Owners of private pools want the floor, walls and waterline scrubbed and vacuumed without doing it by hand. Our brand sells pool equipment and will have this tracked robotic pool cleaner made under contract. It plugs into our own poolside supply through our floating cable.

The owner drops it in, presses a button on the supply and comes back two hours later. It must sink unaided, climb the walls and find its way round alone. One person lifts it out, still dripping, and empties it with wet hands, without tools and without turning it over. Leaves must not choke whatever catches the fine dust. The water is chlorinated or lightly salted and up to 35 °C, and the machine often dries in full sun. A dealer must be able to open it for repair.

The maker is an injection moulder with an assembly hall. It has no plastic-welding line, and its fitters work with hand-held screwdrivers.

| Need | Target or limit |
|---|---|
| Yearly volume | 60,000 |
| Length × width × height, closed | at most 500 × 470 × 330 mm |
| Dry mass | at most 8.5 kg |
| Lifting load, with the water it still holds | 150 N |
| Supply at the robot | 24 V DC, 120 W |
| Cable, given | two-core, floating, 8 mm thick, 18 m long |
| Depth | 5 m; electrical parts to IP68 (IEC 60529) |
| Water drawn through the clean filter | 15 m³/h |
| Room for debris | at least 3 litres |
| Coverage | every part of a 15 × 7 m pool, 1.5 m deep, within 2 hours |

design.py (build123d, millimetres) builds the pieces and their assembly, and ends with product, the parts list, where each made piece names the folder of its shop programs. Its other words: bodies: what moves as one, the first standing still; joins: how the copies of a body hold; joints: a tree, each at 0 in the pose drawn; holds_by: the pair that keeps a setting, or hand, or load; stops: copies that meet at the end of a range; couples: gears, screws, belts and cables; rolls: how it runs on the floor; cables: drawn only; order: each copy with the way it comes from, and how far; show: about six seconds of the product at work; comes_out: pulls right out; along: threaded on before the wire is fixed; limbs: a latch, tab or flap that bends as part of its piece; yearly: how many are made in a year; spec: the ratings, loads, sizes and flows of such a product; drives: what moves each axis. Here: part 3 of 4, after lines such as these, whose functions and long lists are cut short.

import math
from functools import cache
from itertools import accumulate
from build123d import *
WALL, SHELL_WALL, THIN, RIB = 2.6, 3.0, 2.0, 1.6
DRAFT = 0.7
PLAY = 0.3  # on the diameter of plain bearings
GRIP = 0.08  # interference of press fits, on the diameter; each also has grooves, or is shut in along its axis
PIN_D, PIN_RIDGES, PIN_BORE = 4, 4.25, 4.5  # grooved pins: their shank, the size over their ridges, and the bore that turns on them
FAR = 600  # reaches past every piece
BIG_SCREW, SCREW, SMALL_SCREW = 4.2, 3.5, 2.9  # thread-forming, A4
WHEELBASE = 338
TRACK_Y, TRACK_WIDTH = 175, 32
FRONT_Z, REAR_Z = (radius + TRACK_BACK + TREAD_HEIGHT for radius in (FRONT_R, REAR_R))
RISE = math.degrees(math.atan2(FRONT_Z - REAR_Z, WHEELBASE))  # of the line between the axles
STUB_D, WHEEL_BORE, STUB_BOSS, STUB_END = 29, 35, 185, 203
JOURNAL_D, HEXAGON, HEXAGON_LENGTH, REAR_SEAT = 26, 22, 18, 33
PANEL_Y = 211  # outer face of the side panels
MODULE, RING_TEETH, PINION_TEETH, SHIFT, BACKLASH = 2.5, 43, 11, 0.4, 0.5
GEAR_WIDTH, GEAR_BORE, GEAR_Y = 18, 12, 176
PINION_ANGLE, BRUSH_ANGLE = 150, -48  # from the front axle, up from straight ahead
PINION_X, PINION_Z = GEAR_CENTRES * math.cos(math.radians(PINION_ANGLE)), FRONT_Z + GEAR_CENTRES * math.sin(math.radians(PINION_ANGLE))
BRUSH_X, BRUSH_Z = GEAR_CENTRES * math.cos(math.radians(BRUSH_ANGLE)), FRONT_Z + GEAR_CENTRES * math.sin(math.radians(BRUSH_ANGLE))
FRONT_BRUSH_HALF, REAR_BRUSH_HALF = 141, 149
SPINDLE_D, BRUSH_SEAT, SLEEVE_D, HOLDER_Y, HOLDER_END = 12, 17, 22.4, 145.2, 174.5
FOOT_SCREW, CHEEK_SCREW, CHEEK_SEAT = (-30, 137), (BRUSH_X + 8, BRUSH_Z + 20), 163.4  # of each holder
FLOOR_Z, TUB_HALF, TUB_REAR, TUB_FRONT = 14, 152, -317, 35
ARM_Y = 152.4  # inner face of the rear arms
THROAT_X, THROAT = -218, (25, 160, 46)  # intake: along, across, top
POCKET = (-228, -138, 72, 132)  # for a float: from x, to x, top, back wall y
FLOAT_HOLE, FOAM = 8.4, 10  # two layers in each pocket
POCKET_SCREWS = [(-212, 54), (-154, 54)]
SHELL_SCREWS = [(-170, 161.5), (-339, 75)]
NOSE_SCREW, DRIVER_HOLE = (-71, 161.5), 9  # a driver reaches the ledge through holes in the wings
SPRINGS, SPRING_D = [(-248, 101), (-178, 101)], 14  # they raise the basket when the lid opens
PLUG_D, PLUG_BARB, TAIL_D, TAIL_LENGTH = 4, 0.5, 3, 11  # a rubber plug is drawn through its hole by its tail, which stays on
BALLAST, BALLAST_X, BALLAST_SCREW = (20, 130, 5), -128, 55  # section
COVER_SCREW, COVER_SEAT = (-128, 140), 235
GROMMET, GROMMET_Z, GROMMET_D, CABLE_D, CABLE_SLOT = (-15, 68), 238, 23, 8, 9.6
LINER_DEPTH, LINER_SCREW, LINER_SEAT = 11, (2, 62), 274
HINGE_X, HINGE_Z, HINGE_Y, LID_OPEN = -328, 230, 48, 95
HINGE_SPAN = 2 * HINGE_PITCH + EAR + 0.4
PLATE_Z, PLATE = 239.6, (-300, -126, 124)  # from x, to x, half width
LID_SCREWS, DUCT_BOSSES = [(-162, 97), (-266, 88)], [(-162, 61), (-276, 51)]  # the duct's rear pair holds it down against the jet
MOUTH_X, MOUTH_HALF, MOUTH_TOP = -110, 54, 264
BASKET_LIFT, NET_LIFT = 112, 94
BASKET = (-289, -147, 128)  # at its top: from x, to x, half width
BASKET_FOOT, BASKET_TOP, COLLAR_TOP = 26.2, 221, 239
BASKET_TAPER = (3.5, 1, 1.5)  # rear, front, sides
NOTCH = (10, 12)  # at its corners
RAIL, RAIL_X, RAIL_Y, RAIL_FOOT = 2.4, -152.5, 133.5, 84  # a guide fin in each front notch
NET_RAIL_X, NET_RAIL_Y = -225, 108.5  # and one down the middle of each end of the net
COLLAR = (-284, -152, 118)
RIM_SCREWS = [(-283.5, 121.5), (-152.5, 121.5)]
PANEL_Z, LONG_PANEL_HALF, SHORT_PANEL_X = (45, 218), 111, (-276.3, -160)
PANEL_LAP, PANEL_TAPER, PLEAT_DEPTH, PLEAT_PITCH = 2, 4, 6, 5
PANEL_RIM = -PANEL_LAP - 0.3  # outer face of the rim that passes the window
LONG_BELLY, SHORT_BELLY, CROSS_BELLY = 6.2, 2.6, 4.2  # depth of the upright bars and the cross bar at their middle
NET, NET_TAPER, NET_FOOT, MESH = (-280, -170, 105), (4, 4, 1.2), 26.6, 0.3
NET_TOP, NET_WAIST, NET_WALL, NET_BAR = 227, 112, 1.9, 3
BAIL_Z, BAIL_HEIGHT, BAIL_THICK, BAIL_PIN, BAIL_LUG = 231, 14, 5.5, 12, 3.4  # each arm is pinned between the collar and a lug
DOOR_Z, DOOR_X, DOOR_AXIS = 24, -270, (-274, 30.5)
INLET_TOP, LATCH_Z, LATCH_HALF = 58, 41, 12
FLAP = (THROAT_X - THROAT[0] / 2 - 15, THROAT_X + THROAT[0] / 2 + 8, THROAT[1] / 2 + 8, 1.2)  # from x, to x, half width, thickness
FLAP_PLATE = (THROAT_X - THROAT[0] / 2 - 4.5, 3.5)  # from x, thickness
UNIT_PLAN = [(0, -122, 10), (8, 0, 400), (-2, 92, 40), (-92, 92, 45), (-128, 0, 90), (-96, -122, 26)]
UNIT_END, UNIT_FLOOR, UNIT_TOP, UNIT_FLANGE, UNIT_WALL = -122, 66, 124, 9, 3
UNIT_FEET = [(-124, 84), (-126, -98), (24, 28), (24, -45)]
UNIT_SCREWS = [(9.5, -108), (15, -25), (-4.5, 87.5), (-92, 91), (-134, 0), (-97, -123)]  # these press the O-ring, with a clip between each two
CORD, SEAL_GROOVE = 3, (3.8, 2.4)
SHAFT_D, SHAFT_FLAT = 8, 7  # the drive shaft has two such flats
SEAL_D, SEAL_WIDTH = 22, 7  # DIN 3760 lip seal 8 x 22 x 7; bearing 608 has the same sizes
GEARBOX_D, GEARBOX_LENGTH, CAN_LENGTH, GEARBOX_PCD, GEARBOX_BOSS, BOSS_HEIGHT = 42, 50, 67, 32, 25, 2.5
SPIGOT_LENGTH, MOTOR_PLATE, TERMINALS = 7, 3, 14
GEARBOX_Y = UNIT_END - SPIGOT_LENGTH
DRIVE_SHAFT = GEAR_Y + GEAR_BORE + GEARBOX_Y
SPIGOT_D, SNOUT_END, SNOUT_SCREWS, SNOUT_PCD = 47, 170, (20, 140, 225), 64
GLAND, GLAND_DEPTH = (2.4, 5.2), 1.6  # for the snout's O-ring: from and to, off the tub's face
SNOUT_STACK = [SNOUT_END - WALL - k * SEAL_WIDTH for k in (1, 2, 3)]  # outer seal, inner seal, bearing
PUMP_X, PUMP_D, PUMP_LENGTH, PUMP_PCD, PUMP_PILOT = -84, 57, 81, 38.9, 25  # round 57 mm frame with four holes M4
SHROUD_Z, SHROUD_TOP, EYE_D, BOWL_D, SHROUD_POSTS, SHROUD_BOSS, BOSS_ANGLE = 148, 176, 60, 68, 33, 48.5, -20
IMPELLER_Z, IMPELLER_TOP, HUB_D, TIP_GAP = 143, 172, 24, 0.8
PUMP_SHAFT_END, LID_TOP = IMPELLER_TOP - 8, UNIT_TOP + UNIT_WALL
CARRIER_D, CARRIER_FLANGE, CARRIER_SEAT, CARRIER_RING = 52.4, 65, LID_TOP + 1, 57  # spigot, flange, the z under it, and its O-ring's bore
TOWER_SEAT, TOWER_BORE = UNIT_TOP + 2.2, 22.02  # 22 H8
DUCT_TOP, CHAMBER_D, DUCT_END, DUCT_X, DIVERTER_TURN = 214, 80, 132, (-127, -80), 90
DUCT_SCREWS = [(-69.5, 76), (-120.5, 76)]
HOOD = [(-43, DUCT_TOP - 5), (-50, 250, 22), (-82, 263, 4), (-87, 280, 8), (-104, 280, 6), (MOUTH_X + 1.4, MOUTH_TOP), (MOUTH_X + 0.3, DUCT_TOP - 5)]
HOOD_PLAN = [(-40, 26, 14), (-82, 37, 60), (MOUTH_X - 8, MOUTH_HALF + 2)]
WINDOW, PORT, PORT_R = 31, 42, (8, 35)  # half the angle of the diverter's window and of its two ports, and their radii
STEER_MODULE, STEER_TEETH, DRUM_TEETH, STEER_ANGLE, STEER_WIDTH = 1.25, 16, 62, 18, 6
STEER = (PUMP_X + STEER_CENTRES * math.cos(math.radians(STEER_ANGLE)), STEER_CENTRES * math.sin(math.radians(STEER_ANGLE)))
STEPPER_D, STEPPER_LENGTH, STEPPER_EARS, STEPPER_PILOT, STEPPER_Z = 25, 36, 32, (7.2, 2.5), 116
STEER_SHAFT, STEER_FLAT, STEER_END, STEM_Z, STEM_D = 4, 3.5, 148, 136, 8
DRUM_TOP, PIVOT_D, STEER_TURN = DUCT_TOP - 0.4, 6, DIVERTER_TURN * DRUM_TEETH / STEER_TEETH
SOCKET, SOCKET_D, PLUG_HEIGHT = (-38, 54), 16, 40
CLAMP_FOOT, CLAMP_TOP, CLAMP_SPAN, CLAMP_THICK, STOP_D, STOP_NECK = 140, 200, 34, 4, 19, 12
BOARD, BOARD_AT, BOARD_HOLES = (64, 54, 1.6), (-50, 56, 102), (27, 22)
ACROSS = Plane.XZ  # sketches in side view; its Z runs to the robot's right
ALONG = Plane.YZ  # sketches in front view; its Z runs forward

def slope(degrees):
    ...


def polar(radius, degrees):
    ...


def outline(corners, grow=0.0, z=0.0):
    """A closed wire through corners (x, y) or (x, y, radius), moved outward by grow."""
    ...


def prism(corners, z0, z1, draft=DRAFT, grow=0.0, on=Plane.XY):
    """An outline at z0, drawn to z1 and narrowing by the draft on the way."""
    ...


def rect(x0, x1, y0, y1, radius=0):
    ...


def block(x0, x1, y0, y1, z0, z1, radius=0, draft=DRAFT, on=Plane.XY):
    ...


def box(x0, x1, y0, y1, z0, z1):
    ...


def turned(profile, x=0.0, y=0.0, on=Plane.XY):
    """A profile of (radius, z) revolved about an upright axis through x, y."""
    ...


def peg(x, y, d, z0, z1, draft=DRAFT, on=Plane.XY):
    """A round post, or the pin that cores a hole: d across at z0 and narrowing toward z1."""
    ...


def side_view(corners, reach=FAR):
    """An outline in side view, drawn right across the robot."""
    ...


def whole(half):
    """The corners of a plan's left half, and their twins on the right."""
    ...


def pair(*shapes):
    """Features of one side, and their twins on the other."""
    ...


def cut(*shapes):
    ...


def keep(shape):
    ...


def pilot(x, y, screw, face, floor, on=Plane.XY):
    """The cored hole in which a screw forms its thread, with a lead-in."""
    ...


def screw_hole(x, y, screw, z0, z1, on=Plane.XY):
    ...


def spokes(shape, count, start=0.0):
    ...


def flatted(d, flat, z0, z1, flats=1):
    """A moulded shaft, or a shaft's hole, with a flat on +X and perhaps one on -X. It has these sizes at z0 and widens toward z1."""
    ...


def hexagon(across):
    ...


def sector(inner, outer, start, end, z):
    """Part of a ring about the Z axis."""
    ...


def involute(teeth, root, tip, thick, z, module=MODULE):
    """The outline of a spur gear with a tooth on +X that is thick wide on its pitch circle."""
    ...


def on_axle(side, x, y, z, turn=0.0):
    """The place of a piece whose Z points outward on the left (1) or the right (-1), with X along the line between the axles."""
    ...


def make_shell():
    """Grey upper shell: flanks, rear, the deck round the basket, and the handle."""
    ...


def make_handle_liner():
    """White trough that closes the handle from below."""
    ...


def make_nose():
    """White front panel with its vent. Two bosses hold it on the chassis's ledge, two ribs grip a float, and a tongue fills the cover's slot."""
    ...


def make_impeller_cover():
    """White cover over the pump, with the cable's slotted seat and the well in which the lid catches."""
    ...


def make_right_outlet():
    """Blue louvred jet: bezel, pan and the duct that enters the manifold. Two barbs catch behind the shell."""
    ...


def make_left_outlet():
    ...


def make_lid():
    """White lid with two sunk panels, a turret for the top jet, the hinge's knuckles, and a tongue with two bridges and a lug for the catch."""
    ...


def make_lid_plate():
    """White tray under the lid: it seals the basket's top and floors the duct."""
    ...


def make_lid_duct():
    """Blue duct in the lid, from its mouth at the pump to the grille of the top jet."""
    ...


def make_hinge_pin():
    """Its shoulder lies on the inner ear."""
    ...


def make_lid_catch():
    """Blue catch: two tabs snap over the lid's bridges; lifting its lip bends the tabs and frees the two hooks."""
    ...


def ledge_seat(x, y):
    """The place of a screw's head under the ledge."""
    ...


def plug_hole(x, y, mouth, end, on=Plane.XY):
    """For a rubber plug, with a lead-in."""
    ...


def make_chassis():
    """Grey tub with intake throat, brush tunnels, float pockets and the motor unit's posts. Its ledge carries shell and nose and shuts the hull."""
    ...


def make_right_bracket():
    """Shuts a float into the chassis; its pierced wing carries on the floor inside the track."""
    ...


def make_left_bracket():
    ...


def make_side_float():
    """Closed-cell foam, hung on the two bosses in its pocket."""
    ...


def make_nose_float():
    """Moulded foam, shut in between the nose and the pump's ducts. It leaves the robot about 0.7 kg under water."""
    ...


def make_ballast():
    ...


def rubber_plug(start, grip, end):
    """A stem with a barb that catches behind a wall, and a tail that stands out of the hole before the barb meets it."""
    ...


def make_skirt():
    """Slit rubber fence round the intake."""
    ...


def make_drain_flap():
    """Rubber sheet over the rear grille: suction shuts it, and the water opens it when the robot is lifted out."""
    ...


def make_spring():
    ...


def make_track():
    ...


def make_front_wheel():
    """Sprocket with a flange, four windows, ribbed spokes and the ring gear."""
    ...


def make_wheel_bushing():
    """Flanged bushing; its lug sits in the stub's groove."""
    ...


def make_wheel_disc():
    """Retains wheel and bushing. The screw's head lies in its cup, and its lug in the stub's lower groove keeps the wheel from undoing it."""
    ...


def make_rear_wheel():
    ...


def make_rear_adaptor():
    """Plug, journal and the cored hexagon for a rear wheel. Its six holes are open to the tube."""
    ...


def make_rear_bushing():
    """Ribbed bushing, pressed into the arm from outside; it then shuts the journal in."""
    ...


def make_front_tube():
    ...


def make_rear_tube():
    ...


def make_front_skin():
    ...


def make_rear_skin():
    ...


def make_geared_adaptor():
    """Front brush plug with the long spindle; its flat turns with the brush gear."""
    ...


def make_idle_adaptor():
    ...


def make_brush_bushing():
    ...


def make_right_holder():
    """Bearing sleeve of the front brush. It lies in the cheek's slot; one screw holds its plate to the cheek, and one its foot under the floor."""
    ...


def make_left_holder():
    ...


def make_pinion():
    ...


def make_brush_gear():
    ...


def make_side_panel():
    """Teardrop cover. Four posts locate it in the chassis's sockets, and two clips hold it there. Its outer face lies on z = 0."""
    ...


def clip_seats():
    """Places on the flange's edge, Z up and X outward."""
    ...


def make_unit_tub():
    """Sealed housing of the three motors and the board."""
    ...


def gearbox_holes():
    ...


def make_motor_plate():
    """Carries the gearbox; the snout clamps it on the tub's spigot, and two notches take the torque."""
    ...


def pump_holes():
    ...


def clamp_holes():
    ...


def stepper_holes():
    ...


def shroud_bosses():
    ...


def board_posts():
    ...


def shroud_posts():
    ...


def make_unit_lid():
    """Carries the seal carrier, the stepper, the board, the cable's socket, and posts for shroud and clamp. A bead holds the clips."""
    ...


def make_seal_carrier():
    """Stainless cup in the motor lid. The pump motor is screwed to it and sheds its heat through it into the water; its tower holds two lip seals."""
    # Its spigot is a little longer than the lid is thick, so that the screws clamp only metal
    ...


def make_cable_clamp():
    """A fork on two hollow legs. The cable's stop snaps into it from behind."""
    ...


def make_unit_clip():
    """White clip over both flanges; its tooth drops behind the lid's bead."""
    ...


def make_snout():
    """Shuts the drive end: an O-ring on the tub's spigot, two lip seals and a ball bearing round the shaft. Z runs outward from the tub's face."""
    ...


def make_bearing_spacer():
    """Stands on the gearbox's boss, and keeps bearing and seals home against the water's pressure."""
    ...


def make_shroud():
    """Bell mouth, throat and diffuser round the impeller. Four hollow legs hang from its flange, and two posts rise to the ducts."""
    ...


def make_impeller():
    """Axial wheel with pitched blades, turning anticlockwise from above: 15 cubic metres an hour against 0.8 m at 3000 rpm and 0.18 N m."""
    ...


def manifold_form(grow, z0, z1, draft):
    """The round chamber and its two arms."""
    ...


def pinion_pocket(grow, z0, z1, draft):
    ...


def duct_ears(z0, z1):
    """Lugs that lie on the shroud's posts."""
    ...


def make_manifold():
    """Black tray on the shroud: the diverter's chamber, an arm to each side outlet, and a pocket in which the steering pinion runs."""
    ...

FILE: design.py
def steering_teeth(teeth, z0, z1):
    pitch, thick = STEER_MODULE * teeth / 2, STEER_MODULE * math.pi / 2 - 0.2
    return Solid.extrude(Face(involute(teeth, pitch - 1.25 * STEER_MODULE, pitch + 0.9 * STEER_MODULE, thick, z0, STEER_MODULE)), (0, 0, z1 - z0))


def make_steering_pinion():
    """Its hollow stem stands on the flatted shaft of the stepper."""
    low = DRUM_TOP - STEER_WIDTH
    with BuildPart() as pinion:
        add([steering_teeth(STEER_TEETH, low, DRUM_TOP), peg(0, 0, STEM_D, STEM_Z, low + 1, -0.55)])
        cut(flatted(STEER_SHAFT + 0.06, STEER_FLAT + 0.06, STEER_END, STEM_Z), peg(0, 0, 4.8, STEER_END + 3, DRUM_TOP, -0.55),
            peg(0, 0, 13, low + THIN, DRUM_TOP, -1))
    return pinion.part


def diverter_window():
    inner, outer = 0.25 * CHAMBER_D, 0.65 * CHAMBER_D
    return prism([polar(inner, -WINDOW), polar(outer, -WINDOW), polar(outer, WINDOW), polar(inner, WINDOW)], DRUM_TOP - STEER_WIDTH - THIN,
                 SHROUD_TOP, -DRAFT)


def valve_ports(z0, z1):
    """Left and right of the pump's axis, in the diverter's roof and in the plate over it."""
    return spokes(Solid.extrude(Face(sector(*PORT_R, -PORT, PORT, z0)), (0, 0, z1 - z0)), 2, 90)


def make_diverter():
    """A toothed drum with a window in its wall and two ports in its roof.

    In the middle it shuts both arms, and all the water goes to the top jet. A quarter turn either way shuts the top jet and opens one arm.
    """
    r, low, shoulder = (CHAMBER_D - 0.6) / 2, SHROUD_TOP + THIN + 0.2, DRUM_TOP - STEER_WIDTH - 0.3
    inner, roof = PORT_R[1] + 0.4, DRUM_TOP - THIN
    with BuildPart() as drum:
        add([turned([(0, low), (r, low), (r + 0.33, shoulder), (0, shoulder)]),
             Rot(0, 0, STEER_ANGLE + 180 / DRUM_TEETH) * steering_teeth(DRUM_TEETH, shoulder, DRUM_TOP)])
        cut(turned([(0, low), (r - 1.7, low), (r - 2, shoulder - 1.7), (inner, shoulder - 1.7), (inner - 0.1, roof), (0, roof)]))
        add(pair(block(2, 4.2, inner + 0.1, r - 1, shoulder - 1, low, 0, 0.6) & peg(0, 0, 2 * r - 1, low, shoulder, 0)))  # these meet the stop
        add([peg(0, 0, 12, roof + 1, DUCT_TOP - 0.1, 0), peg(0, 0, PIVOT_D, roof + 1, DUCT_TOP + THIN, 0)])
        cut(diverter_window(), *valve_ports(roof - 1, DUCT_TOP), peg(0, 0, PIVOT_D - 3, roof, DUCT_TOP + 0.5))
    return drum.part


def make_valve_plate():
    """Black cover of the manifold, with the ports of the top jet and the diverter's pivot."""
    top = DUCT_TOP + THIN
    with BuildPart() as plate:
        add([manifold_form(THIN + 0.3, DUCT_TOP, top, 0), pinion_pocket(THIN, DUCT_TOP, top, 0), *duct_ears(DUCT_TOP, top),
             hood_foot(0, DUCT_TOP, top), *pair(*[peg(x, y, 10, DUCT_TOP, top, 0) for x, y in DUCT_SCREWS])])
        cut(*[Pos(PUMP_X, 0) * port for port in valve_ports(DUCT_TOP, top)], peg(PUMP_X, 0, PIVOT_D + PLAY, DUCT_TOP, top, 0))
        cut(*[screw_hole(x, y, SCREW, DUCT_TOP, top) for x, y in [*whole(DUCT_SCREWS), *shroud_bosses()]])
    return plate.part


def hood_foot(grow, z0, z1):
    return prism(whole(HOOD_PLAN), z0, z1, 0, grow) & box(MOUTH_X + 0.3 - grow, 0, -FAR, FAR, z0, z1)


def make_upper_duct():
    """Black hood on the valve plate; it turns the top jet back into the lid's mouth."""
    foot, top = DUCT_TOP + THIN, DUCT_TOP + 2 * THIN

    def hood(inset):
        return prism(HOOD, -FAR, FAR, 0, -inset, ACROSS) & prism(whole(HOOD_PLAN), foot - inset / 2, 290, 2, -inset)

    with BuildPart() as duct:
        add([hood(0), peg(PUMP_X, 0, CHAMBER_D + 2 * THIN, foot, top, 0), *duct_ears(foot, top)])
        cut(hood(THIN), hood_mouth())
    return duct.part


def hood_mouth():
    return block(-44, 44, PLATE_Z + THIN, MOUTH_TOP - 3, MOUTH_X + 5, MOUTH_X - 90, 6, -DRAFT, ALONG)


def make_grommet():
    """Rubber grommet that guides the floating cable through the cover; it is slit at the back to go round the cable."""
    r = GROMMET_D / 2
    with BuildPart() as grommet:
        add(turned([(CABLE_D / 2, -6), (r - 0.5, -6), (r + 0.8, -WALL - 1), (r + 0.8, -WALL), (r, -WALL), (r, 0), (14, 0), (14, 2.5, 1.5),
                    (8, 4.5, 3), (7, 7), (CABLE_D / 2, 7)]))
        cut(prism(whole([(0, 0.3), (-15, 0.5)]), -7, 8, 0))
    return grommet.part


def make_board():
    length, width, thick = BOARD
    with BuildPart() as board:
        with BuildSketch():
            RectangleRounded(length, width, 3)
            with GridLocations(2 * BOARD_HOLES[0], 2 * BOARD_HOLES[1], 2, 2):
                Circle(1.6, mode=Mode.SUBTRACT)
        extrude(amount=thick)
    return board.part


# Filter


def basket_plan(z, grow=0.0):
    """Rear, front and half width of the basket at a height."""
    rear, front, side = ((BASKET_TOP - z) * slope(angle) - grow for angle in BASKET_TAPER)
    return BASKET[0] + rear, BASKET[1] - front, BASKET[2] - side


def basket_form(z0, z1, grow=0.0, notch=True):
    def plan(z):
        x0, x1, y = basket_plan(z, grow)
        dx, dy = NOTCH
        corners = [(x1, y - dy), (x1 - dx, y - dy), (x1 - dx - 0.2, y), (x0 + dx + 0.2, y), (x0 + dx, y - dy),
                   (x0, y - dy)] if notch else [(x1, y, 5), (x0, y, 5)]
        return outline(whole(corners), 0, z)
    return Solid.make_loft([plan(z0), plan(z1)], ruled=True)


def basket_walls():
    """For front, rear, left and right: the plane of the wall's outer face, with Y up it from the panel's foot, and the panel's corners."""
    low, high = PANEL_Z
    rear, front, side = BASKET_TAPER
    x0, x1, y = basket_plan(low)
    tall, narrow = high - low, LONG_PANEL_HALF - (high - low) * slope(side)
    long = [(-narrow, 0), (narrow, 0), (LONG_PANEL_HALF, tall), (-LONG_PANEL_HALF, tall)]
    a, b = SHORT_PANEL_X
    short = [(a + tall * slope(rear), 0), (b - tall * slope(front), 0), (b, tall), (a, tall)]
    return {"front": (Plane((x1, 0, low), x_dir=(0, 1, 0), z_dir=(1, 0, -slope(front))), long),
            "rear": (Plane((x0, 0, low), x_dir=(0, -1, 0), z_dir=(-1, 0, -slope(rear))), long),
            "left": (Plane((0, y, low), x_dir=(-1, 0, 0), z_dir=(0, 1, -slope(side))),
                     [(-u, v) for u, v in (short[1], short[0], short[3], short[2])]),
            "right": (Plane((0, -y, low), x_dir=(1, 0, 0), z_dir=(0, -1, -slope(side))), short)}


def basket_windows():
    return {name: prism(corners, 1, -THIN - 1, PANEL_TAPER, slope(PANEL_TAPER) - PANEL_LAP, plane)
            for name, (plane, corners) in basket_walls().items()}


DOOR_EAR_Y = basket_plan(DOOR_AXIS[1])[2] - NOTCH[1]


def make_basket_frame():
    """White cage with four windows, notched corners that hold the rim's screws, and the lug for the door's latch."""
    front = basket_plan(LATCH_Z)[1]
    with BuildPart() as frame:
        add([basket_form(BASKET_FOOT, BASKET_TOP), basket_form(BASKET_TOP - THIN, BASKET_TOP, notch=False)])
        add(pair(*[block(x - 3.2, x + 3.2, BASKET_TOP - 15, BASKET_TOP - 1, -y - 3.2, 6.5 - y, 0, -DRAFT, ACROSS) for x, y in RIM_SCREWS]))
        add(pair(block(RAIL_X - RAIL / 2, RAIL_X + RAIL / 2, RAIL_FOOT, BASKET_TOP - 0.5, -RAIL_Y, -108, 0, -0.5, ACROSS)))
        cut(basket_form(BASKET_FOOT + THIN, BASKET_TOP + 1, -THIN), basket_form(BASKET_FOOT - 1, BASKET_FOOT + 3, -9), *basket_windows().values())
        add(side_view([(front - 1, LATCH_Z), (front + 2.6, LATCH_Z), (front + 5, LATCH_Z + 2.2), (front + 5, LATCH_Z + 3), (front - 1, LATCH_Z + 3)],
                      LATCH_HALF - 5))
        cut(*pair(*[pilot(x, y, SMALL_SCREW, BASKET_TOP, BASKET_TOP - 12.5) for x, y in RIM_SCREWS],
                  peg(*DOOR_AXIS, PIN_BORE, DOOR_EAR_Y - 4, DOOR_EAR_Y + 1, 0, ACROSS)))
    return frame.part


def net_form(z0, z1, grow=0.0):
    def plan(z):
        rear, front, side = ((BASKET_TOP - z) * slope(angle) for angle in NET_TAPER)
        return outline(rect(NET[0] + rear, NET[1] - front, side - NET[2], NET[2] - side, 5), grow, z)
    return Solid.make_loft([plan(z0), plan(z1)], ruled=True)


def make_basket_rim():
    """Top of the basket: a deck on which the net hangs, the collar that meets the lid, two lugs for the bail, and a tab over each long panel."""
    deck = BASKET_TOP + THIN
    collar = rect(COLLAR[0] - 0.2, COLLAR[1] + 0.2, -COLLAR[2] - 0.2, COLLAR[2] + 0.2, 4)
    with BuildPart() as rim:
        add([block(BASKET[0] - 2, BASKET[1] + 2, -BASKET[2] - 1, BASKET[2] + 1, BASKET_TOP, deck, 6, 0), prism(collar, deck - 1, COLLAR_TOP)])
        cut(prism(collar, deck, COLLAR_TOP + 1, -DRAFT, -THIN - 0.2),
            block(NET[0] - 0.5, NET[1] + 0.5, -NET[2] - 0.5, NET[2] + 0.5, BASKET_TOP - 1, deck + 1, 5, 0))
        # Guides the net
        add(pair(block(NET_RAIL_X - 3.2, NET_RAIL_X + 3.2, NET[2] + 0.5, NET_RAIL_Y + 2.2, BASKET_TOP + 1, BASKET_TOP - 14, draft=0.5)))
        cut(*pair(block(NET_RAIL_X - NET_WALL / 2 - 0.2, NET_RAIL_X + NET_WALL / 2 + 0.2, NET[2], NET_RAIL_Y + 0.2, BASKET_TOP - 15, deck + 1,
                        draft=-0.5)))
        for x, way in ((BASKET[1] + 4.1, 1), (BASKET[0] - 2.8, -1)):
            add((prism([(-6.2, deck), (-6, 202, 5), (6, 202, 5), (6.2, deck)], -FAR, 0, 0, on=ALONG)
                 & block(x, x + way * 2, -9, 9, deck, 200, draft=0.6)) - block(-1.6, 1.6, 206, 218, x - 3, x + 3, 1.5, 0, ALONG))
            add(box(x - 2.5 * way, x + way, -6, 6, BASKET_TOP, deck))
        for x, way in zip(COLLAR, (-1, 1)):
            face = x + way * (BAIL_THICK + 0.8)
            add([block(face, face + way * BAIL_LUG, -8, 8, deck, COLLAR_TOP - 1.5, 1, 0.55), box(x, face + way * BAIL_LUG, -8, 8, BASKET_TOP, deck)])
        cut(box(BASKET[0] - 0.6, BASKET[0] + 3, -5.6, 5.6, BASKET_TOP - 1, BASKET_TOP + 0.3))  # clears the frame's gate
        cut(peg(0, BAIL_Z, PIN_BORE, COLLAR[0] - 11, COLLAR[1] + 11, 0, ALONG))
        cut(*pair(*[turned([(0, BASKET_TOP - 1), (1.65, BASKET_TOP - 1), (1.65, deck - 1.65), (3.2, deck - 0.1), (3.2, deck + 0.1), (0, deck + 0.1)],
                           x, y) for x, y in RIM_SCREWS]))
    return rim.part


def make_basket_handle():
    """Folding bail: grooved arms and a latticed grip."""
    x0, x1, inner = COLLAR[0] - 0.5, COLLAR[1] + 0.5, COLLAR[2] + 1.4
    low, high, r = BAIL_Z - BAIL_HEIGHT / 2 - 1, BAIL_Z + BAIL_HEIGHT / 2, BAIL_HEIGHT / 2
    outer = inner + BAIL_THICK + 0.4
    with BuildPart() as bail:
        add(prism(rect(x0 - BAIL_THICK, x1 + BAIL_THICK, -outer, 30, 10), low, high, 0)
            - prism(rect(x0, x1, -inner, 60, 4.5), low - 1, high + 1, -0.55))
        keep(prism([(-FAR, low), (-r, low), (r, low + 1, r - 0.5), (r, high, r - 0.5), (-FAR, high)], -FAR, 0, 0, on=ALONG))
        for z in (BAIL_Z - 4.4, BAIL_Z - 0.4, BAIL_Z + 3.6):
            cut(box(x1 + THIN, x1 + 10, -FAR, -32, z - 1.1, z + 1.1), box(x0 - 10, x0 - THIN, -FAR, -32, z - 1.1, z + 1.1))
        cells = 15
        pitch = (x1 - x0 - 10) / (cells + 1)
        for k in range(cells):
            x, way = x0 + 5 + (k + 1) * pitch, 1 if k % 2 else -1
            cut(prism([(x - 5.8, BAIL_Z - 0.5 - way * 5.2, 0.8), (x + 5.8, BAIL_Z - 0.5 - way * 5.2, 0.8), (x, BAIL_Z - 0.5 + way * 5.2, 0.8)],
                      inner + THIN, outer + 1, -1, on=ACROSS))
        cut(peg(0, BAIL_Z, PIN_D - GRIP, x0 - 10, x1 + 10, 0, ALONG))
    return bail.part


def flap_plugs():
    return [(THROAT_X - THROAT[0] / 2 - 9, y) for y in (-66, -22, 22, 66)]


def make_basket_door():
    """Floor of the basket: the inlet chimney with a shelf for its flap, two hinge ears and the latch."""
    x0, x1, half = basket_plan(BASKET_FOOT)
    top = DOOR_Z + THIN
    length, width = THROAT[:2]
    inlet = rect(THROAT_X - length / 2, THROAT_X + length / 2, -width / 2, width / 2, 3)
    ax, az = DOOR_AXIS
    reach = basket_plan(az)[0] + NOTCH[0] - ax  # to the notch's wall, which stops the open door
    ear = [(ax - 5.1, az - 4, 3), (ax - 4.9, az + reach - 0.3), (ax, az + reach - 0.05), (ax + 5.5, az + 2.6, 3), (ax + 5.6, top), (ax + 8, top),
           (ax + 8, DOOR_Z), (ax, DOOR_Z, 4)]
    tab = basket_plan(LATCH_Z)[1] + 2.5
    with BuildPart() as door:
        add([prism(whole([(tab + 1.6, half, 5), (DOOR_X, half, 3)]), DOOR_Z, top, 0), prism(inlet, top - 1, INLET_TOP, grow=THIN + 3)])
        add(block(THROAT_X - length / 2 - 14, THROAT_X - length / 2 - 3, -width / 2, width / 2, INLET_TOP, top - 1, 0, -DRAFT))
        cut(prism(inlet, DOOR_Z - 1, INLET_TOP + 1, grow=THIN + 1), block(THROAT_X - length / 2 - 12, THROAT_X - length / 2 - 5, THIN - width / 2,
                width / 2 - THIN, INLET_TOP - THIN, DOOR_Z - 1, 0, -DRAFT))
        cut(*[plug_hole(x, y, INLET_TOP, INLET_TOP - THIN - 1) for x, y in flap_plugs()])
        add(pair(side_view(ear) & block(-FAR, 0, DOOR_EAR_Y + 0.35, DOOR_EAR_Y + 4.25, DOOR_Z, 45, draft=0.6)))
        add(side_view([(tab - 0.25, top - 1), (tab + 1.6, top - 1), (tab + 1.6, LATCH_Z + 9), (tab + 4, LATCH_Z + 15), (tab + 2.4, LATCH_Z + 15),
                       (tab + 0.05, LATCH_Z + 9)]) & block(-FAR, 0, -LATCH_HALF, LATCH_HALF, DOOR_Z, 60))
        cut(latch_window(), *pair(peg(ax, az, PIN_D - GRIP, DOOR_EAR_Y, DOOR_EAR_Y + 6, 0, ACROSS)))
    return door.part


def latch_window():
    x = basket_plan(LATCH_Z)[1]
    return box(x + 1, x + 30, 4.5 - LATCH_HALF, LATCH_HALF - 4.5, LATCH_Z - 0.5, LATCH_Z + 3)


def make_inlet_flap():
    """Check flap: the intake's flow lifts it about its thin strip, and its thick plate bears the water in the basket and keeps the dirt in."""
    x0, x1, half, thick = FLAP
    root, plate = FLAP_PLATE
    with BuildPart() as flap:
        with BuildSketch():
            with Locations(((x0 + x1) / 2, 0)):
                RectangleRounded(x1 - x0, 2 * half, 4)
        extrude(amount=thick)
        add(block(root, x1, -half, half, thick, plate, 4, 10))
        add([Pos(x, y) * Rot(180, 0, 0) * rubber_plug(-1, THIN, THIN + TAIL_LENGTH) for x, y in flap_plugs()])
    return flap.part


def barb_places(wall):
    """Two on each upright side of a panel's rim, with X pointing outward."""
    a0, b0, b1, a1 = (Vector(corner) for corner in basket_walls()[wall][1])
    sides = [(start, end - start) for start, end in ((b0, b1), (a1, a0))]
    return [Plane(start + run * share, x_dir=run.cross(Vector(0, 0, 1)), z_dir=(0, 0, 1)).location * Pos(PANEL_RIM, 0) for start, run in sides
            for share in (0.25, 0.75)]


def barb_notches(wall):
    """In the flange, under the barbs."""
    return [place * block(-0.1, 4, -5.2, 5.2, 0.15, -10, draft=-DRAFT) for place in barb_places(wall)]


def panel_frame(wall, bays, belly):
    """Black lattice that holds the pleats. It is pressed into its window from inside: the water seats its flange, and four barbs catch outside."""
    corners = basket_walls()[wall][1]
    (a0, _), (b0, _), (b1, tall), (a1, _) = corners
    bars = [(a0 + (b0 - a0) * k / bays, a1 + (b1 - a1) * k / bays) for k in range(1, bays)]
    lattice = [prism([(u0 - 2, 3), (u0 + 2, 3), (u1 + 2, tall - 3), (u1 - 2, tall - 3)], 0, belly, 1.5) for u0, u1 in bars]
    lattice.append(block((a0 + a1) / 2 + 3, (b0 + b1) / 2 - 3, tall / 2 - 2.8, tall / 2 + 2.8, 0, CROSS_BELLY, draft=1.5))
    roof = prism(corners, THIN, THIN + 4.3, 80, PANEL_RIM - 2) + prism(corners, 0, THIN, 0)
    barb = side_view([(-1, 0.15), (0.85, 0.15), (0.85, 0.6), (-0.1, THIN), (-1, THIN)], 5)
    with BuildPart() as frame:
        add([prism(corners, -THIN, -2 * THIN, 0), prism(corners, -THIN, THIN, DRAFT, PANEL_RIM),
             prism(corners, -2 * THIN, -PLEAT_DEPTH - 0.5, 0, PANEL_RIM)])
        cut(prism(corners, 0, -PLEAT_DEPTH - 1, -DRAFT, PANEL_RIM - 1.8), prism(corners, 0, THIN + 1, 0, PANEL_RIM - 4), *barb_notches(wall))
        add([bar & roof for bar in lattice] + [place * barb for place in barb_places(wall)])
        # Thumb pads
        add([prism([(u - 10, tall - 4), (u - 6, tall - 16, 5), (u + 6, tall - 16, 5), (u + 10, tall - 4)], 0, THIN, 0)
             for _, u in (bars[0], bars[-1])])
    return frame.part

def pleats(wall):
    corners = basket_walls()[wall][1]
    left, right = corners[3][0], corners[2][0]
    wave = [(left + (k + share) * PLEAT_PITCH, z) for k in range(int((right - left) / PLEAT_PITCH) + 1)
            for share, z in ((0, 0), (0.15, 0), (0.575, 0.5 - PLEAT_DEPTH))]
    with BuildPart() as pack:
        add(side_view([*wave, *[(u, z - 0.5) for u, z in wave[::-1]]]))
        keep(prism(corners, 1, -10, 0, PANEL_RIM - 1.8))
    return pack.part


def make_long_panel():
    return panel_frame("front", 4, LONG_BELLY)


def make_left_panel():
    return panel_frame("left", 3, SHORT_BELLY)


def make_right_panel():
    return panel_frame("right", 3, SHORT_BELLY)


def make_long_pleats():
    return pleats("front")


def make_left_pleats():
    return pleats("left")


def make_right_pleats():
    return pleats("right")


def net_windows():
    """Two rows of windows in the net basket: four in each long side, two in each end."""
    x0, x1, half = NET
    rows = ((NET_FOOT + 10, NET_WAIST - NET_BAR), (NET_WAIST + NET_BAR, BASKET_TOP - 13))
    bay = (half - 7) / 2

    def inside(z):
        """The rear and the front edge of an end's windows, and their middle."""
        rear, front = x0 + 8 + (BASKET_TOP - z) * slope(NET_TAPER[0]), x1 - 8 - (BASKET_TOP - z) * slope(NET_TAPER[1])
        return rear, (rear + front) / 2 - NET_BAR, (rear + front) / 2 + NET_BAR, front

    long = [rect(k * bay + NET_BAR, (k + 1) * bay - NET_BAR, z0, z1) for k in range(-2, 2) for z0, z1 in rows]
    short = [[(inside(z0)[k], z0), (inside(z0)[k + 1], z0), (inside(z1)[k + 1], z1), (inside(z1)[k], z1)] for k in (0, 2) for z0, z1 in rows]
    return [*[prism(corners, x0 - 5, x1 + 5, 0, on=ALONG) for corners in long],
            *[prism(corners, -half - 5, half + 5, 0, on=ACROSS) for corners in short]]


def make_net_frame():
    """Coarse basket, open at both ends; its top band hangs on the basket's rim."""
    band = BASKET_TOP + THIN
    with BuildPart() as frame:
        add(net_form(NET_FOOT, band + 1) - net_form(NET_FOOT - 1, band + 2, -NET_WALL))
        cut(*net_windows())
        add(pair(block(NET_RAIL_X - NET_WALL / 2, NET_RAIL_X + NET_WALL / 2, NET_FOOT + 60, band + 0.5, -NET_RAIL_Y, -98, 0, -0.5, ACROSS)
                 - net_form(NET_FOOT - 1, band + 2, -NET_WALL / 2)))
        top = rect(NET[0], NET[1], -NET[2], NET[2], 5)
        add(prism(top, band, NET_TOP, 0.5, 1.6) - prism(top, band - 1, NET_TOP + 1, -0.7, 0.1 - NET_WALL))
    return frame.part


def make_net_mesh():
    with BuildPart() as mesh:
        add(net_form(NET_FOOT + 3, BASKET_TOP - 1, -NET_WALL))
        cut(net_form(NET_FOOT, BASKET_TOP, -NET_WALL - MESH))
    return mesh.part


# Bought parts


def pan_screw(d, length, head, height):
    """Pan head with a cross recess; its origin lies under the head."""
    with BuildPart() as screw:
        add(turned([(0, -length), (d / 2 - 0.4, -length), (d / 2, 0.6 - length), (d / 2, 0), (head / 2, 0), (head / 2, height, height * 0.55),
                    (0, height)]))
        cut(*spokes(side_view([(-head * 0.3, height), (head * 0.3, height), (0.4, height * 0.3), (-0.4, height * 0.3)], d * 0.12), 4)[:2])
    return screw.part


def make_big_screw():
    return pan_screw(BIG_SCREW, 16, 8, 3.5)


def make_screw():
    return pan_screw(SCREW, 13, 6.6, 2.9)


def make_small_screw():
    return pan_screw(SMALL_SCREW, 9.5, 5.5, 2.4)


def make_m4_screw():
    return pan_screw(4, 10, 8, 3.1)


def make_rim_screw():
    with BuildPart() as screw:
        add(turned([(0, -12), (1.5, -10), (1.5, -1.5), (3, 0), (0, 0)]))
        cut(*spokes(side_view([(-1.6, 0), (1.6, 0), (0.3, -1.6), (-0.3, -1.6)], 0.35), 4)[:2])
    return screw.part


def ring(bore, outer, length):
    with BuildPart() as part:
        Cylinder(outer / 2, length, align=(Align.CENTER, Align.CENTER, Align.MIN))
        if bore:
            Hole(bore / 2)
    return part.part


def grooved_shank(length):
    """Three grooves with a ridge on either side, and a tapered tip; it runs down from z = 0."""
    with BuildPart() as shank:
        with BuildSketch():
            Circle(PIN_D / 2)
            for angle in (-17, 17):
                with PolarLocations(PIN_RIDGES / 2 - 0.28, 3, angle):
                    Circle(0.28)
            with PolarLocations(PIN_D / 2, 3):
                Rectangle(0.8, 0.8, rotation=45, mode=Mode.SUBTRACT)
        extrude(amount=1.2 - length)
        add(peg(0, 0, PIN_D - 0.1, 1.2 - length, -length, 20))
    return shank.part


def make_bail_pin():
    return grooved_shank(BAIL_PIN)


def make_pivot():
    with BuildPart() as pin:
        add([grooved_shank(8), turned([(0, 0), (3.5, 0), (3.5, 2.4, 2.3), (0, 2.4)])])
    return pin.part


def make_sealing_washer():
    return ring(4.1, 7, 1)


def make_bearing_outer():
    return ring(12.2, SEAL_D, SEAL_WIDTH)


def make_bearing_inner():
    return ring(SHAFT_D, 12, SEAL_WIDTH)


def make_lip_seal():
    """Its open side, with the garter spring, faces +Z."""
    r, outer, w = SHAFT_D / 2, SEAL_D / 2, SEAL_WIDTH
    with BuildPart() as seal:
        add(turned([(r + 1.5, 0), (outer - 0.5, 0), (outer, 0.7), (outer, w - 0.7), (outer - 0.5, w), (outer - 2, w), (outer - 2, 2), (r + 2.1, 2),
                    (r + 2, 3.9), (r + 2.9, 4.6), (r + 2.1, 6.6), (r + 1.6, 6.6), (r, 5), (r + 1.4, 2)]))
    return seal.part


def make_snout_ring():
    return o_ring(SPIGOT_D, 2)


def o_ring(bore, cord):
    with BuildPart() as seal:
        Torus((bore + cord) / 2, cord / 2)
    return seal.part


def make_carrier_ring():
    return o_ring(CARRIER_RING, 2)


def make_steering_ring():
    return o_ring(STEER_SHAFT, 2)


def make_lid_ring():
    """Drawn as it lies in its groove."""
    path = outline(UNIT_PLAN, 1 + SEAL_GROOVE[0] / 2, UNIT_TOP - SEAL_GROOVE[1] / 2)
    with BuildPart() as seal:
        with BuildSketch(Plane(path @ 0, z_dir=path % 0)):
            Circle(CORD / 2)
        sweep(path=path)
    return seal.part


def make_gear_motor():
    """Planetary gearbox and brushed motor; the gearbox's face lies on z = 0."""
    r, end = GEARBOX_D / 2, -GEARBOX_LENGTH - CAN_LENGTH
    with BuildPart() as motor:
        add(turned([(0, end - 2), (6.7, end - 2), (6.7, end), (r - 0.1, end, 1.2), (r - 0.1, -GEARBOX_LENGTH), (r - 0.5, -GEARBOX_LENGTH),
                    (r, 0.5 - GEARBOX_LENGTH), (r, -0.4), (r - 0.4, 0), (GEARBOX_BOSS / 2, 0), (GEARBOX_BOSS / 2, BOSS_HEIGHT), (0, BOSS_HEIGHT)]))
        add([box(x - 0.25, x + 0.25, -1.9, 1.9, end - 6, end + 1) for x in (-TERMINALS, TERMINALS)])
        cut(peg(0, 0, SHAFT_D + 0.2, -8, 3, 0), *[peg(x, y, 4, -8, 0, 0) for x, y in gearbox_holes()])
    return motor.part


def motor_shaft(end, flat, flats):
    """Stainless, with its flats and a hole tapped M4."""
    with BuildPart() as shaft:
        add(turned([(0, -8), (SHAFT_D / 2, -8), (SHAFT_D / 2, end - 0.7), (SHAFT_D / 2 - 0.5, end), (2, end), (2, end - 11), (0, end - 11)]))
        cut(*spokes(box(SHAFT_FLAT - SHAFT_D / 2, SHAFT_D, -SHAFT_D, SHAFT_D, end - flat, end), flats))
    return shaft.part


def make_drive_shaft():
    return motor_shaft(DRIVE_SHAFT, GEAR_BORE + 1, 2)


def make_pump_shaft():
    return motor_shaft(PUMP_SHAFT_END - UNIT_TOP, PUMP_SHAFT_END - IMPELLER_Z + 0.5, 1)


def make_pump_motor():
    """Brushless motor with its driver in the rear cap; its face lies on z = 0."""
    r, end = PUMP_D / 2, -PUMP_LENGTH
    with BuildPart() as motor:
        add(turned([(0, end), (r, end, 2), (r, end + 20), (r - 0.4, end + 20), (r - 0.4, -9), (r, -9), (r, 0), (PUMP_PILOT / 2, 0),
                    (PUMP_PILOT / 2, 2), (0, 2)]))
        cut(peg(0, 0, SHAFT_D + 0.2, -8, 3, 0), *[peg(x - PUMP_X, y, 4, -8, 0, 0) for x, y in pump_holes()])
    return motor.part


def make_stepper():
    """Stepper motor with a spur gearbox and two ears; its face lies on z = 0."""
    r, (pilot_d, pilot_height) = STEPPER_D / 2, STEPPER_PILOT
    with BuildPart() as motor:
        add(turned([(0, -STEPPER_LENGTH), (r, -STEPPER_LENGTH, 1), (r, -20), (r - 0.4, -20), (r - 0.4, -19), (r, -19), (r, 0), (pilot_d / 2, 0),
                    (pilot_d / 2, pilot_height), (0, pilot_height)]))
        with BuildSketch():
            SlotCenterToCenter(STEPPER_EARS, 7, rotation=90)
            with GridLocations(0, STEPPER_EARS, 1, 2):
                Circle(1.6, mode=Mode.SUBTRACT)
        extrude(amount=-1)
        cut(peg(0, 0, STEER_SHAFT + 0.2, -6, pilot_height, 0))
    return motor.part


def make_steering_shaft():
    r, end = STEER_SHAFT / 2, STEER_END - STEPPER_Z
    with BuildPart() as shaft:
        add(turned([(0, -6), (r, -6), (r, end - 1), (r - 0.4, end), (0, end)]))
        cut(box(STEER_FLAT - r, STEER_SHAFT, -r, r, STEM_Z - STEPPER_Z - 0.5, end))
    return shaft.part


def make_cable_stop():
    """Moulded on the cable. Its square neck lies in the fork, whose top is z = 0."""
    r, under = STOP_D / 2, -CLAMP_THICK
    with BuildPart() as stop:
        add([turned([(0, under - 14), (5.5, under - 14), (r, under - 6), (r, under), (0, under)]),
             box(-STOP_NECK / 2, STOP_NECK / 2, -STOP_NECK / 2, STOP_NECK / 2, under, 0.2),
             turned([(0, 0.2), (r, 0.2), (r, 3), (5.5, 7), (0, 7)])])
        cut(peg(0, 0, CABLE_D, under - 14, 7, 0))
    return stop.part


def make_socket():
    """Sealed two-pole panel socket; its flange stands on z = 0."""
    r = SOCKET_D / 2
    with BuildPart() as socket:
        add(turned([(0, -12), (r, -12), (r, 0), (11, 0), (11, 3), (r, 3), (r, 13), (5, 13), (5, 4), (0, 4)]))
        add([peg(x, 0, 2, -11, -16, 0) for x in (-3, 3)])
    return socket.part


def make_socket_nut():
    with BuildPart() as nut:
        add(prism(hexagon(20), 0, 4, 0))
        cut(peg(0, 0, SOCKET_D, 0, 4, 0))
    return nut.part


def make_plug():
    """The floating cable's plug with its coupling ring."""
    r = SOCKET_D / 2
    with BuildPart() as plug:
        add(turned([(r, 3), (11, 3), (11, 19, 1), (8.5, 19), (8, 30), (5.5, PLUG_HEIGHT), (0, PLUG_HEIGHT), (0, 5), (4.9, 5), (4.9, 14), (r, 14)]))
    return plug.part


# Places


def swung(x, z, degrees):
    return Pos(x, 0, z) * Rot(0, degrees, 0) * Pos(-x, 0, -z)


def geared(angle):
    """How far a small gear is turned, to mesh with the ring at that angle."""
    return (angle - RISE) * (1 - RING_TEETH / PINION_TEETH)


def upright(side):
    """The turn that brings a piece's Y upward on that side."""
    return 90 + 90 * side - RISE


def drive_axis(y, turn=-RISE):
    return on_axle(-1, PINION_X, y, PINION_Z, turn)


def brush_axis(side, y):
    return on_axle(side, BRUSH_X, y, BRUSH_Z, geared(BRUSH_ANGLE))


def steering_axis(z):
    return Pos(*STEER, z) * Rot(0, 0, STEER_ANGLE)


SIDES = (-1, 1)  # right, left
UPWARD = Rot(180, 0, 0)  # a screw that is driven from below
LID = swung(HINGE_X, HINGE_Z, -LID_OPEN)
RAISED, NET_RAISED = Pos(0, 0, BASKET_LIFT), Pos(0, 0, BASKET_LIFT + NET_LIFT)
FLOAT_X, FLOAT_Z = (POCKET[0] + POCKET[1]) / 2, (FLOOR_Z + WALL + POCKET[2]) / 2
WALLS = {name: RAISED * plane.location for name, (plane, corners) in basket_walls().items()}

if __name__ == "__main__":
    big_screw, screw, small_screw, m4_screw = make_big_screw(), make_screw(), make_small_screw(), make_m4_screw()
    bail_pin, rim_screw, sealing_washer = make_bail_pin(), make_rim_screw(), make_sealing_washer()
    lip_seal, pivot, side_panel = make_lip_seal(), make_pivot(), make_side_panel()
    track, front_wheel, wheel_bushing, wheel_disc = make_track(), make_front_wheel(), make_wheel_bushing(), make_wheel_disc()
    rear_wheel, rear_adaptor, rear_bushing, brush_bushing = make_rear_wheel(), make_rear_adaptor(), make_rear_bushing(), make_brush_bushing()
    side_float, spring, unit_clip, hinge_pin = make_side_float(), make_spring(), make_unit_clip(), make_hinge_pin()
    long_panel, long_pleats = make_long_panel(), make_long_pleats()
    assembly = Compound(children=[
        Location() * make_chassis(),  # Chassis-1
        Location() * make_skirt(),  # Skirt-1
        Location() * make_drain_flap(),  # Drain flap-1
        *[Pos(x, y, FLOOR_Z + WALL) * spring for x, y in whole(SPRINGS)],  # Basket spring
        Pos(BALLAST_X, 0, FLOOR_Z + WALL + 11) * make_ballast(),  # Ballast-1
        *[Pos(BALLAST_X, side * BALLAST_SCREW, FLOOR_Z + WALL + 11 + BALLAST[2]) * big_screw for side in SIDES],  # Ballast screw
        *[on_axle(side, FLOAT_X, POCKET[3] + k * FOAM, FLOAT_Z, upright(side)) * side_float for side in SIDES for k in (0, 1)],  # Side float
        Location() * make_right_bracket(),  # Right bracket-1
        Location() * make_left_bracket(),  # Left bracket-1
        *[on_axle(side, x, TUB_HALF + WALL, z) * screw for side in SIDES for x, z in POCKET_SCREWS],  # Bracket screw
        Location() * make_nose(),  # Nose-1
        Location() * make_nose_float(),  # Nose float-1
        *[ledge_seat(x, y) * UPWARD * screw for x, y in whole([NOSE_SCREW])],  # Nose screw
        Location() * make_shell(),  # Shell-1
        *[ledge_seat(x, y) * UPWARD * big_screw for x, y in whole(SHELL_SCREWS)],  # Shell screw
        Location() * make_handle_liner(),  # Handle liner-1
        *[Pos(x, y, LINER_SEAT - THIN) * UPWARD * small_screw for x, y in whole([LINER_SCREW])],  # Liner screw
        Location() * make_right_outlet(),  # Right outlet-1
        Location() * make_left_outlet(),  # Left outlet-1
        Location() * make_impeller_cover(),  # Impeller cover-1
        *[Pos(x, y, COVER_SEAT) * screw for x, y in whole([COVER_SCREW])],  # Cover screw
        Pos(*GROMMET, GROMMET_Z) * make_grommet(),  # Grommet-1
        *[on_axle(side, HINGE_X, HINGE_Y + HINGE_SPAN / 2, HINGE_Z, 90) * hinge_pin for side in SIDES],  # Hinge pin
        LID * make_lid(),  # Lid-1
        LID * make_lid_plate(),  # Lid plate-1
        LID * make_lid_duct(),  # Lid duct-1
        LID * make_lid_catch(),  # Lid catch-1
        *[LID * Pos(x, y, PLATE_Z) * UPWARD * screw for x, y in whole(LID_SCREWS)],  # Lid screw
        *[LID * Pos(x, y, PLATE_Z) * UPWARD * screw for x, y in whole(DUCT_BOSSES)],  # Lid duct screw
        *[on_axle(side, 0, TRACK_Y, FRONT_Z) * track for side in SIDES],  # Track
        *[on_axle(side, 0, TRACK_Y, FRONT_Z) * front_wheel for side in SIDES],  # Front wheel
        *[on_axle(side, 0, TRACK_Y, FRONT_Z, upright(side)) * wheel_bushing for side in SIDES],  # Wheel bushing
        *[on_axle(side, 0, STUB_END, FRONT_Z, upright(side)) * wheel_disc for side in SIDES],  # Wheel disc
        *[on_axle(side, 0, STUB_BOSS + THIN, FRONT_Z) * big_screw for side in SIDES],  # Front wheel screw
        *[on_axle(side, 0, PANEL_Y, FRONT_Z) * side_panel for side in SIDES],  # Side panel
        on_axle(-1, -WHEELBASE, 0, REAR_Z) * make_rear_tube(),  # Rear tube-1
        on_axle(-1, -WHEELBASE, 0, REAR_Z, -90 - RISE) * make_rear_skin(),  # Rear brush skin-1
        *[on_axle(side, -WHEELBASE, REAR_BRUSH_HALF, REAR_Z) * rear_adaptor for side in SIDES],  # Rear adaptor
        *[on_axle(side, -WHEELBASE, ARM_Y, REAR_Z) * rear_bushing for side in SIDES],  # Rear bushing
        *[on_axle(side, -WHEELBASE, TRACK_Y, REAR_Z) * rear_wheel for side in SIDES],  # Rear wheel
        *[on_axle(side, -WHEELBASE, TRACK_Y + HEXAGON_LENGTH + WALL, REAR_Z) * big_screw for side in SIDES],  # Rear wheel screw
        brush_axis(-1, 0) * make_front_tube(),  # Front tube-1
        on_axle(-1, BRUSH_X, 0, BRUSH_Z, -90 - RISE) * make_front_skin(),  # Front brush skin-1
        brush_axis(-1, FRONT_BRUSH_HALF) * make_geared_adaptor(),  # Geared adaptor-1
        brush_axis(1, FRONT_BRUSH_HALF) * make_idle_adaptor(),  # Idle adaptor-1
        *[brush_axis(side, HOLDER_Y) * brush_bushing for side in SIDES],  # Brush bushing
        Location() * make_right_holder(),  # Right holder-1
        Location() * make_left_holder(),  # Left holder-1
        *[place * screw for side in SIDES for place in (Pos(FOOT_SCREW[0], side * FOOT_SCREW[1], FLOOR_Z - 3) * UPWARD,
                                                        on_axle(side, CHEEK_SCREW[0], CHEEK_SEAT, CHEEK_SCREW[1]))],  # Holder screw
        brush_axis(-1, GEAR_Y) * make_brush_gear(),  # Brush gear-1
        brush_axis(-1, GEAR_Y + GEAR_BORE + THIN) * screw,  # Brush gear screw-1
        Location() * make_unit_tub(),  # Motor tub-1
        *[Pos(x, y, UNIT_TOP - 2) * big_screw for x, y in UNIT_FEET],  # Motor unit screw
        drive_axis(-GEARBOX_Y) * make_gear_motor(),  # Gear motor-1
        drive_axis(-GEARBOX_Y, geared(PINION_ANGLE)) * make_drive_shaft(),  # Drive shaft-1
        drive_axis(-GEARBOX_Y) * make_motor_plate(),  # Motor plate-1
        *[drive_axis(MOTOR_PLATE - GEARBOX_Y) * Pos(x, y) * m4_screw for x, y in gearbox_holes()],  # Gearbox screw
        drive_axis(-UNIT_END) * make_snout(),  # Snout-1
        drive_axis(sum(GLAND) / 2 - UNIT_END) * make_snout_ring(),  # Snout O-ring-1
        *[drive_axis(y) * lip_seal for y in SNOUT_STACK[:2]],  # Drive seal
        drive_axis(SNOUT_STACK[2]) * make_bearing_outer(),  # Bearing outer ring-1
        drive_axis(SNOUT_STACK[2]) * make_bearing_inner(),  # Bearing inner ring-1
        drive_axis(BOSS_HEIGHT - GEARBOX_Y) * make_bearing_spacer(),  # Bearing spacer-1
        *[drive_axis(12.6 - UNIT_END) * Pos(*polar(SNOUT_PCD / 2, angle)) * screw for angle in SNOUT_SCREWS],  # Snout screw
        drive_axis(GEAR_Y, geared(PINION_ANGLE)) * make_pinion(),  # Pinion-1
        drive_axis(GEAR_Y + GEAR_BORE + THIN) * m4_screw,  # Pinion screw-1
        Location() * make_lid_ring(),  # Motor O-ring-1
        Location() * make_unit_lid(),  # Motor lid-1
        *[seat * unit_clip for seat in clip_seats()],  # Motor clip
        *[Pos(x, y, LID_TOP + 0.8) * screw for x, y in UNIT_SCREWS],  # Motor lid screw
        Pos(PUMP_X, 0, CARRIER_SEAT - 0.75) * make_carrier_ring(),  # Carrier O-ring-1
        Location() * make_seal_carrier(),  # Seal carrier-1
        Pos(PUMP_X, 0, UNIT_TOP) * make_pump_motor(),  # Pump motor-1
        Pos(PUMP_X, 0, UNIT_TOP) * make_pump_shaft(),  # Pump shaft-1
        *[Pos(x, y, LID_TOP) * sealing_washer for x, y in pump_holes()],  # Sealing washer
        *[Pos(x, y, LID_TOP + 1) * m4_screw for x, y in pump_holes()],  # Pump screw
        *[Pos(PUMP_X, 0, TOWER_SEAT + k * SEAL_WIDTH) * lip_seal for k in (0, 1)],  # Pump seal
        steering_axis(STEPPER_Z) * make_stepper(),  # Steering motor-1
        steering_axis(STEPPER_Z) * make_steering_shaft(),  # Steering shaft-1
        steering_axis(STEPPER_Z + STEPPER_PILOT[1] + 1.35) * make_steering_ring(),  # Steering O-ring-1
        *[Pos(x, y, STEPPER_Z - 1) * UPWARD * small_screw for x, y in stepper_holes()],  # Steering screw
        Pos(*BOARD_AT) * UPWARD * make_board(),  # Control board-1
        *[Pos(x, y, BOARD_AT[2] - BOARD[2]) * UPWARD * small_screw for x, y in board_posts()],  # Board screw
        Pos(*SOCKET, LID_TOP) * make_socket(),  # Cable socket-1
        Pos(*SOCKET, UNIT_TOP - 4) * make_socket_nut(),  # Socket nut-1
        Pos(*SOCKET, LID_TOP) * make_plug(),  # Cable plug-1
        Pos(*GROMMET) * make_cable_clamp(),  # Cable clamp-1
        Pos(*GROMMET, CLAMP_TOP) * make_cable_stop(),  # Cable stop-1
        *[Pos(x, y, CLAMP_FOOT + CLAMP_THICK) * screw for x, y in clamp_holes()],  # Clamp screw
        Pos(PUMP_X, 0) * make_impeller(),  # Impeller-1
        Pos(PUMP_X, 0, PUMP_SHAFT_END + 2.5) * m4_screw,  # Impeller screw-1
        Pos(PUMP_X, 0) * make_shroud(),  # Shroud-1
        *[Pos(x, y, SHROUD_Z + WALL) * screw for x, y in shroud_posts()],  # Shroud screw
        Location() * make_manifold(),  # Manifold-1
        Pos(PUMP_X, 0) * make_diverter(),  # Diverter-1
        steering_axis(0) * make_steering_pinion(),  # Steering pinion-1
        Location() * make_valve_plate(),  # Valve plate-1
        Location() * make_upper_duct(),  # Upper duct-1
        *[Pos(x, y, DUCT_TOP + plies * THIN) * screw for plies, holes in ((1, whole(DUCT_SCREWS)), (2, shroud_bosses()))
          for x, y in holes],  # Duct screw
        RAISED * make_basket_frame(),  # Basket frame-1
        RAISED * make_basket_rim(),  # Basket rim-1
        *[RAISED * Pos(x, y, BASKET_TOP + THIN) * rim_screw for x, y in whole(RIM_SCREWS)],  # Rim screw
        RAISED * make_basket_handle(),  # Basket handle-1
        *[RAISED * Pos(x - way * THIN, 0, BAIL_Z) * Rot(0, -90 * way, 0) * bail_pin for x, way in zip(COLLAR, SIDES)],  # Handle pivot
        RAISED * make_basket_door(),  # Basket door-1
        *[RAISED * on_axle(side, DOOR_AXIS[0], DOOR_EAR_Y + 4.2, DOOR_AXIS[1]) * pivot for side in SIDES],  # Door pivot
        RAISED * Pos(0, 0, INLET_TOP) * make_inlet_flap(),  # Inlet flap-1
        *[WALLS[wall] * long_panel for wall in ("front", "rear")],  # Long panel
        *[WALLS[wall] * long_pleats for wall in ("front", "rear")],  # Long pleats
        WALLS["right"] * make_right_panel(),  # Right panel-1
        WALLS["right"] * make_right_pleats(),  # Right pleats-1
        WALLS["left"] * make_left_panel(),  # Left panel-1
        WALLS["left"] * make_left_pleats(),  # Left pleats-1
        NET_RAISED * make_net_frame(),  # Net frame-1
        NET_RAISED * make_net_mesh(),  # Net mesh-1
    ])


GREY, WHITE, BLUE, DEEP_BLUE, BLACK = "#4b535a plastic", "#ebebe8 plastic", "#2c78cf plastic", "#1457c2 rubber", "#17181a plastic"
GEAR_MOTOR = "planetary gear motor 42 mm, 24 V, 110 rpm, 1.6 N m, with long stainless shaft"
PUMP_MOTOR = "brushless motor 57 mm, 24 V 63 W, 3000 rpm, 0.2 N m, with built-in driver"
STEPPER = "geared stepper motor 25 mm, 24 V, 1:30, 30 rpm, 0.1 N m, with ears and long stainless shaft"
SOCKET_NAME = "panel socket M16 IP68, 2 poles, 30 V 10 A, with seal and nut"


def made(material, finish, *names, **words):
    return {name: {"folder": name.lower().replace(" ", "_"), "material": material, "finish": finish, **words} for name in names}


def bought(what, *names, **words):
    return {name: {"bought": what, **words} for name in names}


def screws(what, *names):
    return bought(what, *names, material="stainless steel 316", finish="stainless steel")


def tapped(d, pitch, places, top, depth):
    return [{"male": False, "d": d, "pitch": pitch, "from": [x, y, top], "to": [x, y, top - depth]} for x, y in places]


def copies(name, count=2):
    return [f"{name}-{k + 1}" for k in range(count)]


def put(names, way=None, travel=40, **words):
    names = [names] if isinstance(names, str) else names
    return {"put": names, **({"from": list(way), "travel": travel} if way else {}), **words}


def both_sides(name, travel=60):
    """The right copy from the right, the left one from the left."""
    return [put(copy, (0, side, 0), travel) for copy, side in zip(copies(name), SIDES)]


def hinge(name, moves, at, axis, on="frame", **words):
    return {"name": name, "type": "hinge", "on": on, "moves": moves, "at": list(at), "axis": list(axis), **words}


def frame_cable(d, finish, *points):
    return {"d": d, "finish": finish, "through": [["frame", list(point), list(way)] for point, way in points]}


UP, DOWN, AHEAD, ASTERN, LEFT, RIGHT = (0, 0, 1), (0, 0, -1), (1, 0, 0), (-1, 0, 0), (0, 1, 0), (0, -1, 0)
LID_DOWN, LID_AHEAD = (tuple(round(v, 4) for v in (Rot(0, -LID_OPEN, 0) * Pos(way)).position) for way in (DOWN, AHEAD))
PANELS = {"front": ("Long panel-1", "Long pleats-1"), "rear": ("Long panel-2", "Long pleats-2"), "right": ("Right panel-1", "Right pleats-1"),
          "left": ("Left panel-1", "Left pleats-1")}
PLUG_TOP, PLUGS_Z, TERMINALS_Y = (*SOCKET, LID_TOP + PLUG_HEIGHT), BOARD_AT[2] - BOARD[2] - 10, GEARBOX_Y + GEARBOX_LENGTH + CAN_LENGTH + 6
LEADS = ("red plastic", "black plastic")

product = {
    "name": "Robotic pool cleaner",
    "yearly": 60000,
    "pieces": {
        **made("ASA", GREY, "Chassis", "Shell", "Side panel", "Right bracket", "Left bracket"),
        **made("ASA", WHITE, "Nose", "Impeller cover", "Handle liner", "Lid", "Lid plate"),
        **made("ASA", BLUE, "Right outlet", "Left outlet", "Lid duct"),
        **made("acetal (POM)", BLUE, "Lid catch"),
        **made("acetal (POM)", GREY, "Front wheel", "Rear wheel", "Wheel disc", "Rear adaptor", "Geared adaptor", "Idle adaptor", "Right holder",
               "Left holder"),
        **made("acetal (POM)", WHITE, "Wheel bushing", "Rear bushing", "Brush bushing", "Pinion", "Brush gear", "Motor clip", "Diverter",
               "Steering pinion", "Hinge pin"),
        **made("TPU", "#3a80d2 rubber", "Track"),
        **made("TPE", DEEP_BLUE, "Front brush skin", "Rear brush skin"),
        **made("TPE", "#4b535a rubber", "Skirt"),
        **made("rubber EPDM", "black rubber", "Drain flap", "Grommet"),
        **made("silicone", "#d8d8d4 rubber", "Inlet flap"),
        **made("PVC", GREY, "Front tube", "Rear tube"),
        **made("PP-GF30", BLACK, "Motor tub", "Motor lid", "Motor plate", "Snout", "Bearing spacer", "Cable clamp", "Shroud", "Impeller"),
        **made("PP", BLACK, "Manifold", "Valve plate", "Upper duct"),
        **made("ABS", BLACK, "Long panel", "Right panel", "Left panel"),
        **made("PP", WHITE, "Basket frame", "Basket rim", "Basket handle", "Basket door"),
        **made("PP", "#f3f3f1 plastic", "Net frame"),
        **made("foam", "white foam", "Side float", "Nose float"),
        **made("stainless steel 316", "stainless steel", "Ballast", "Seal carrier"),
        **made("stainless steel 316", "stainless steel", "Basket spring", flexible=True),
        **made("FR4", "green", "Control board"),
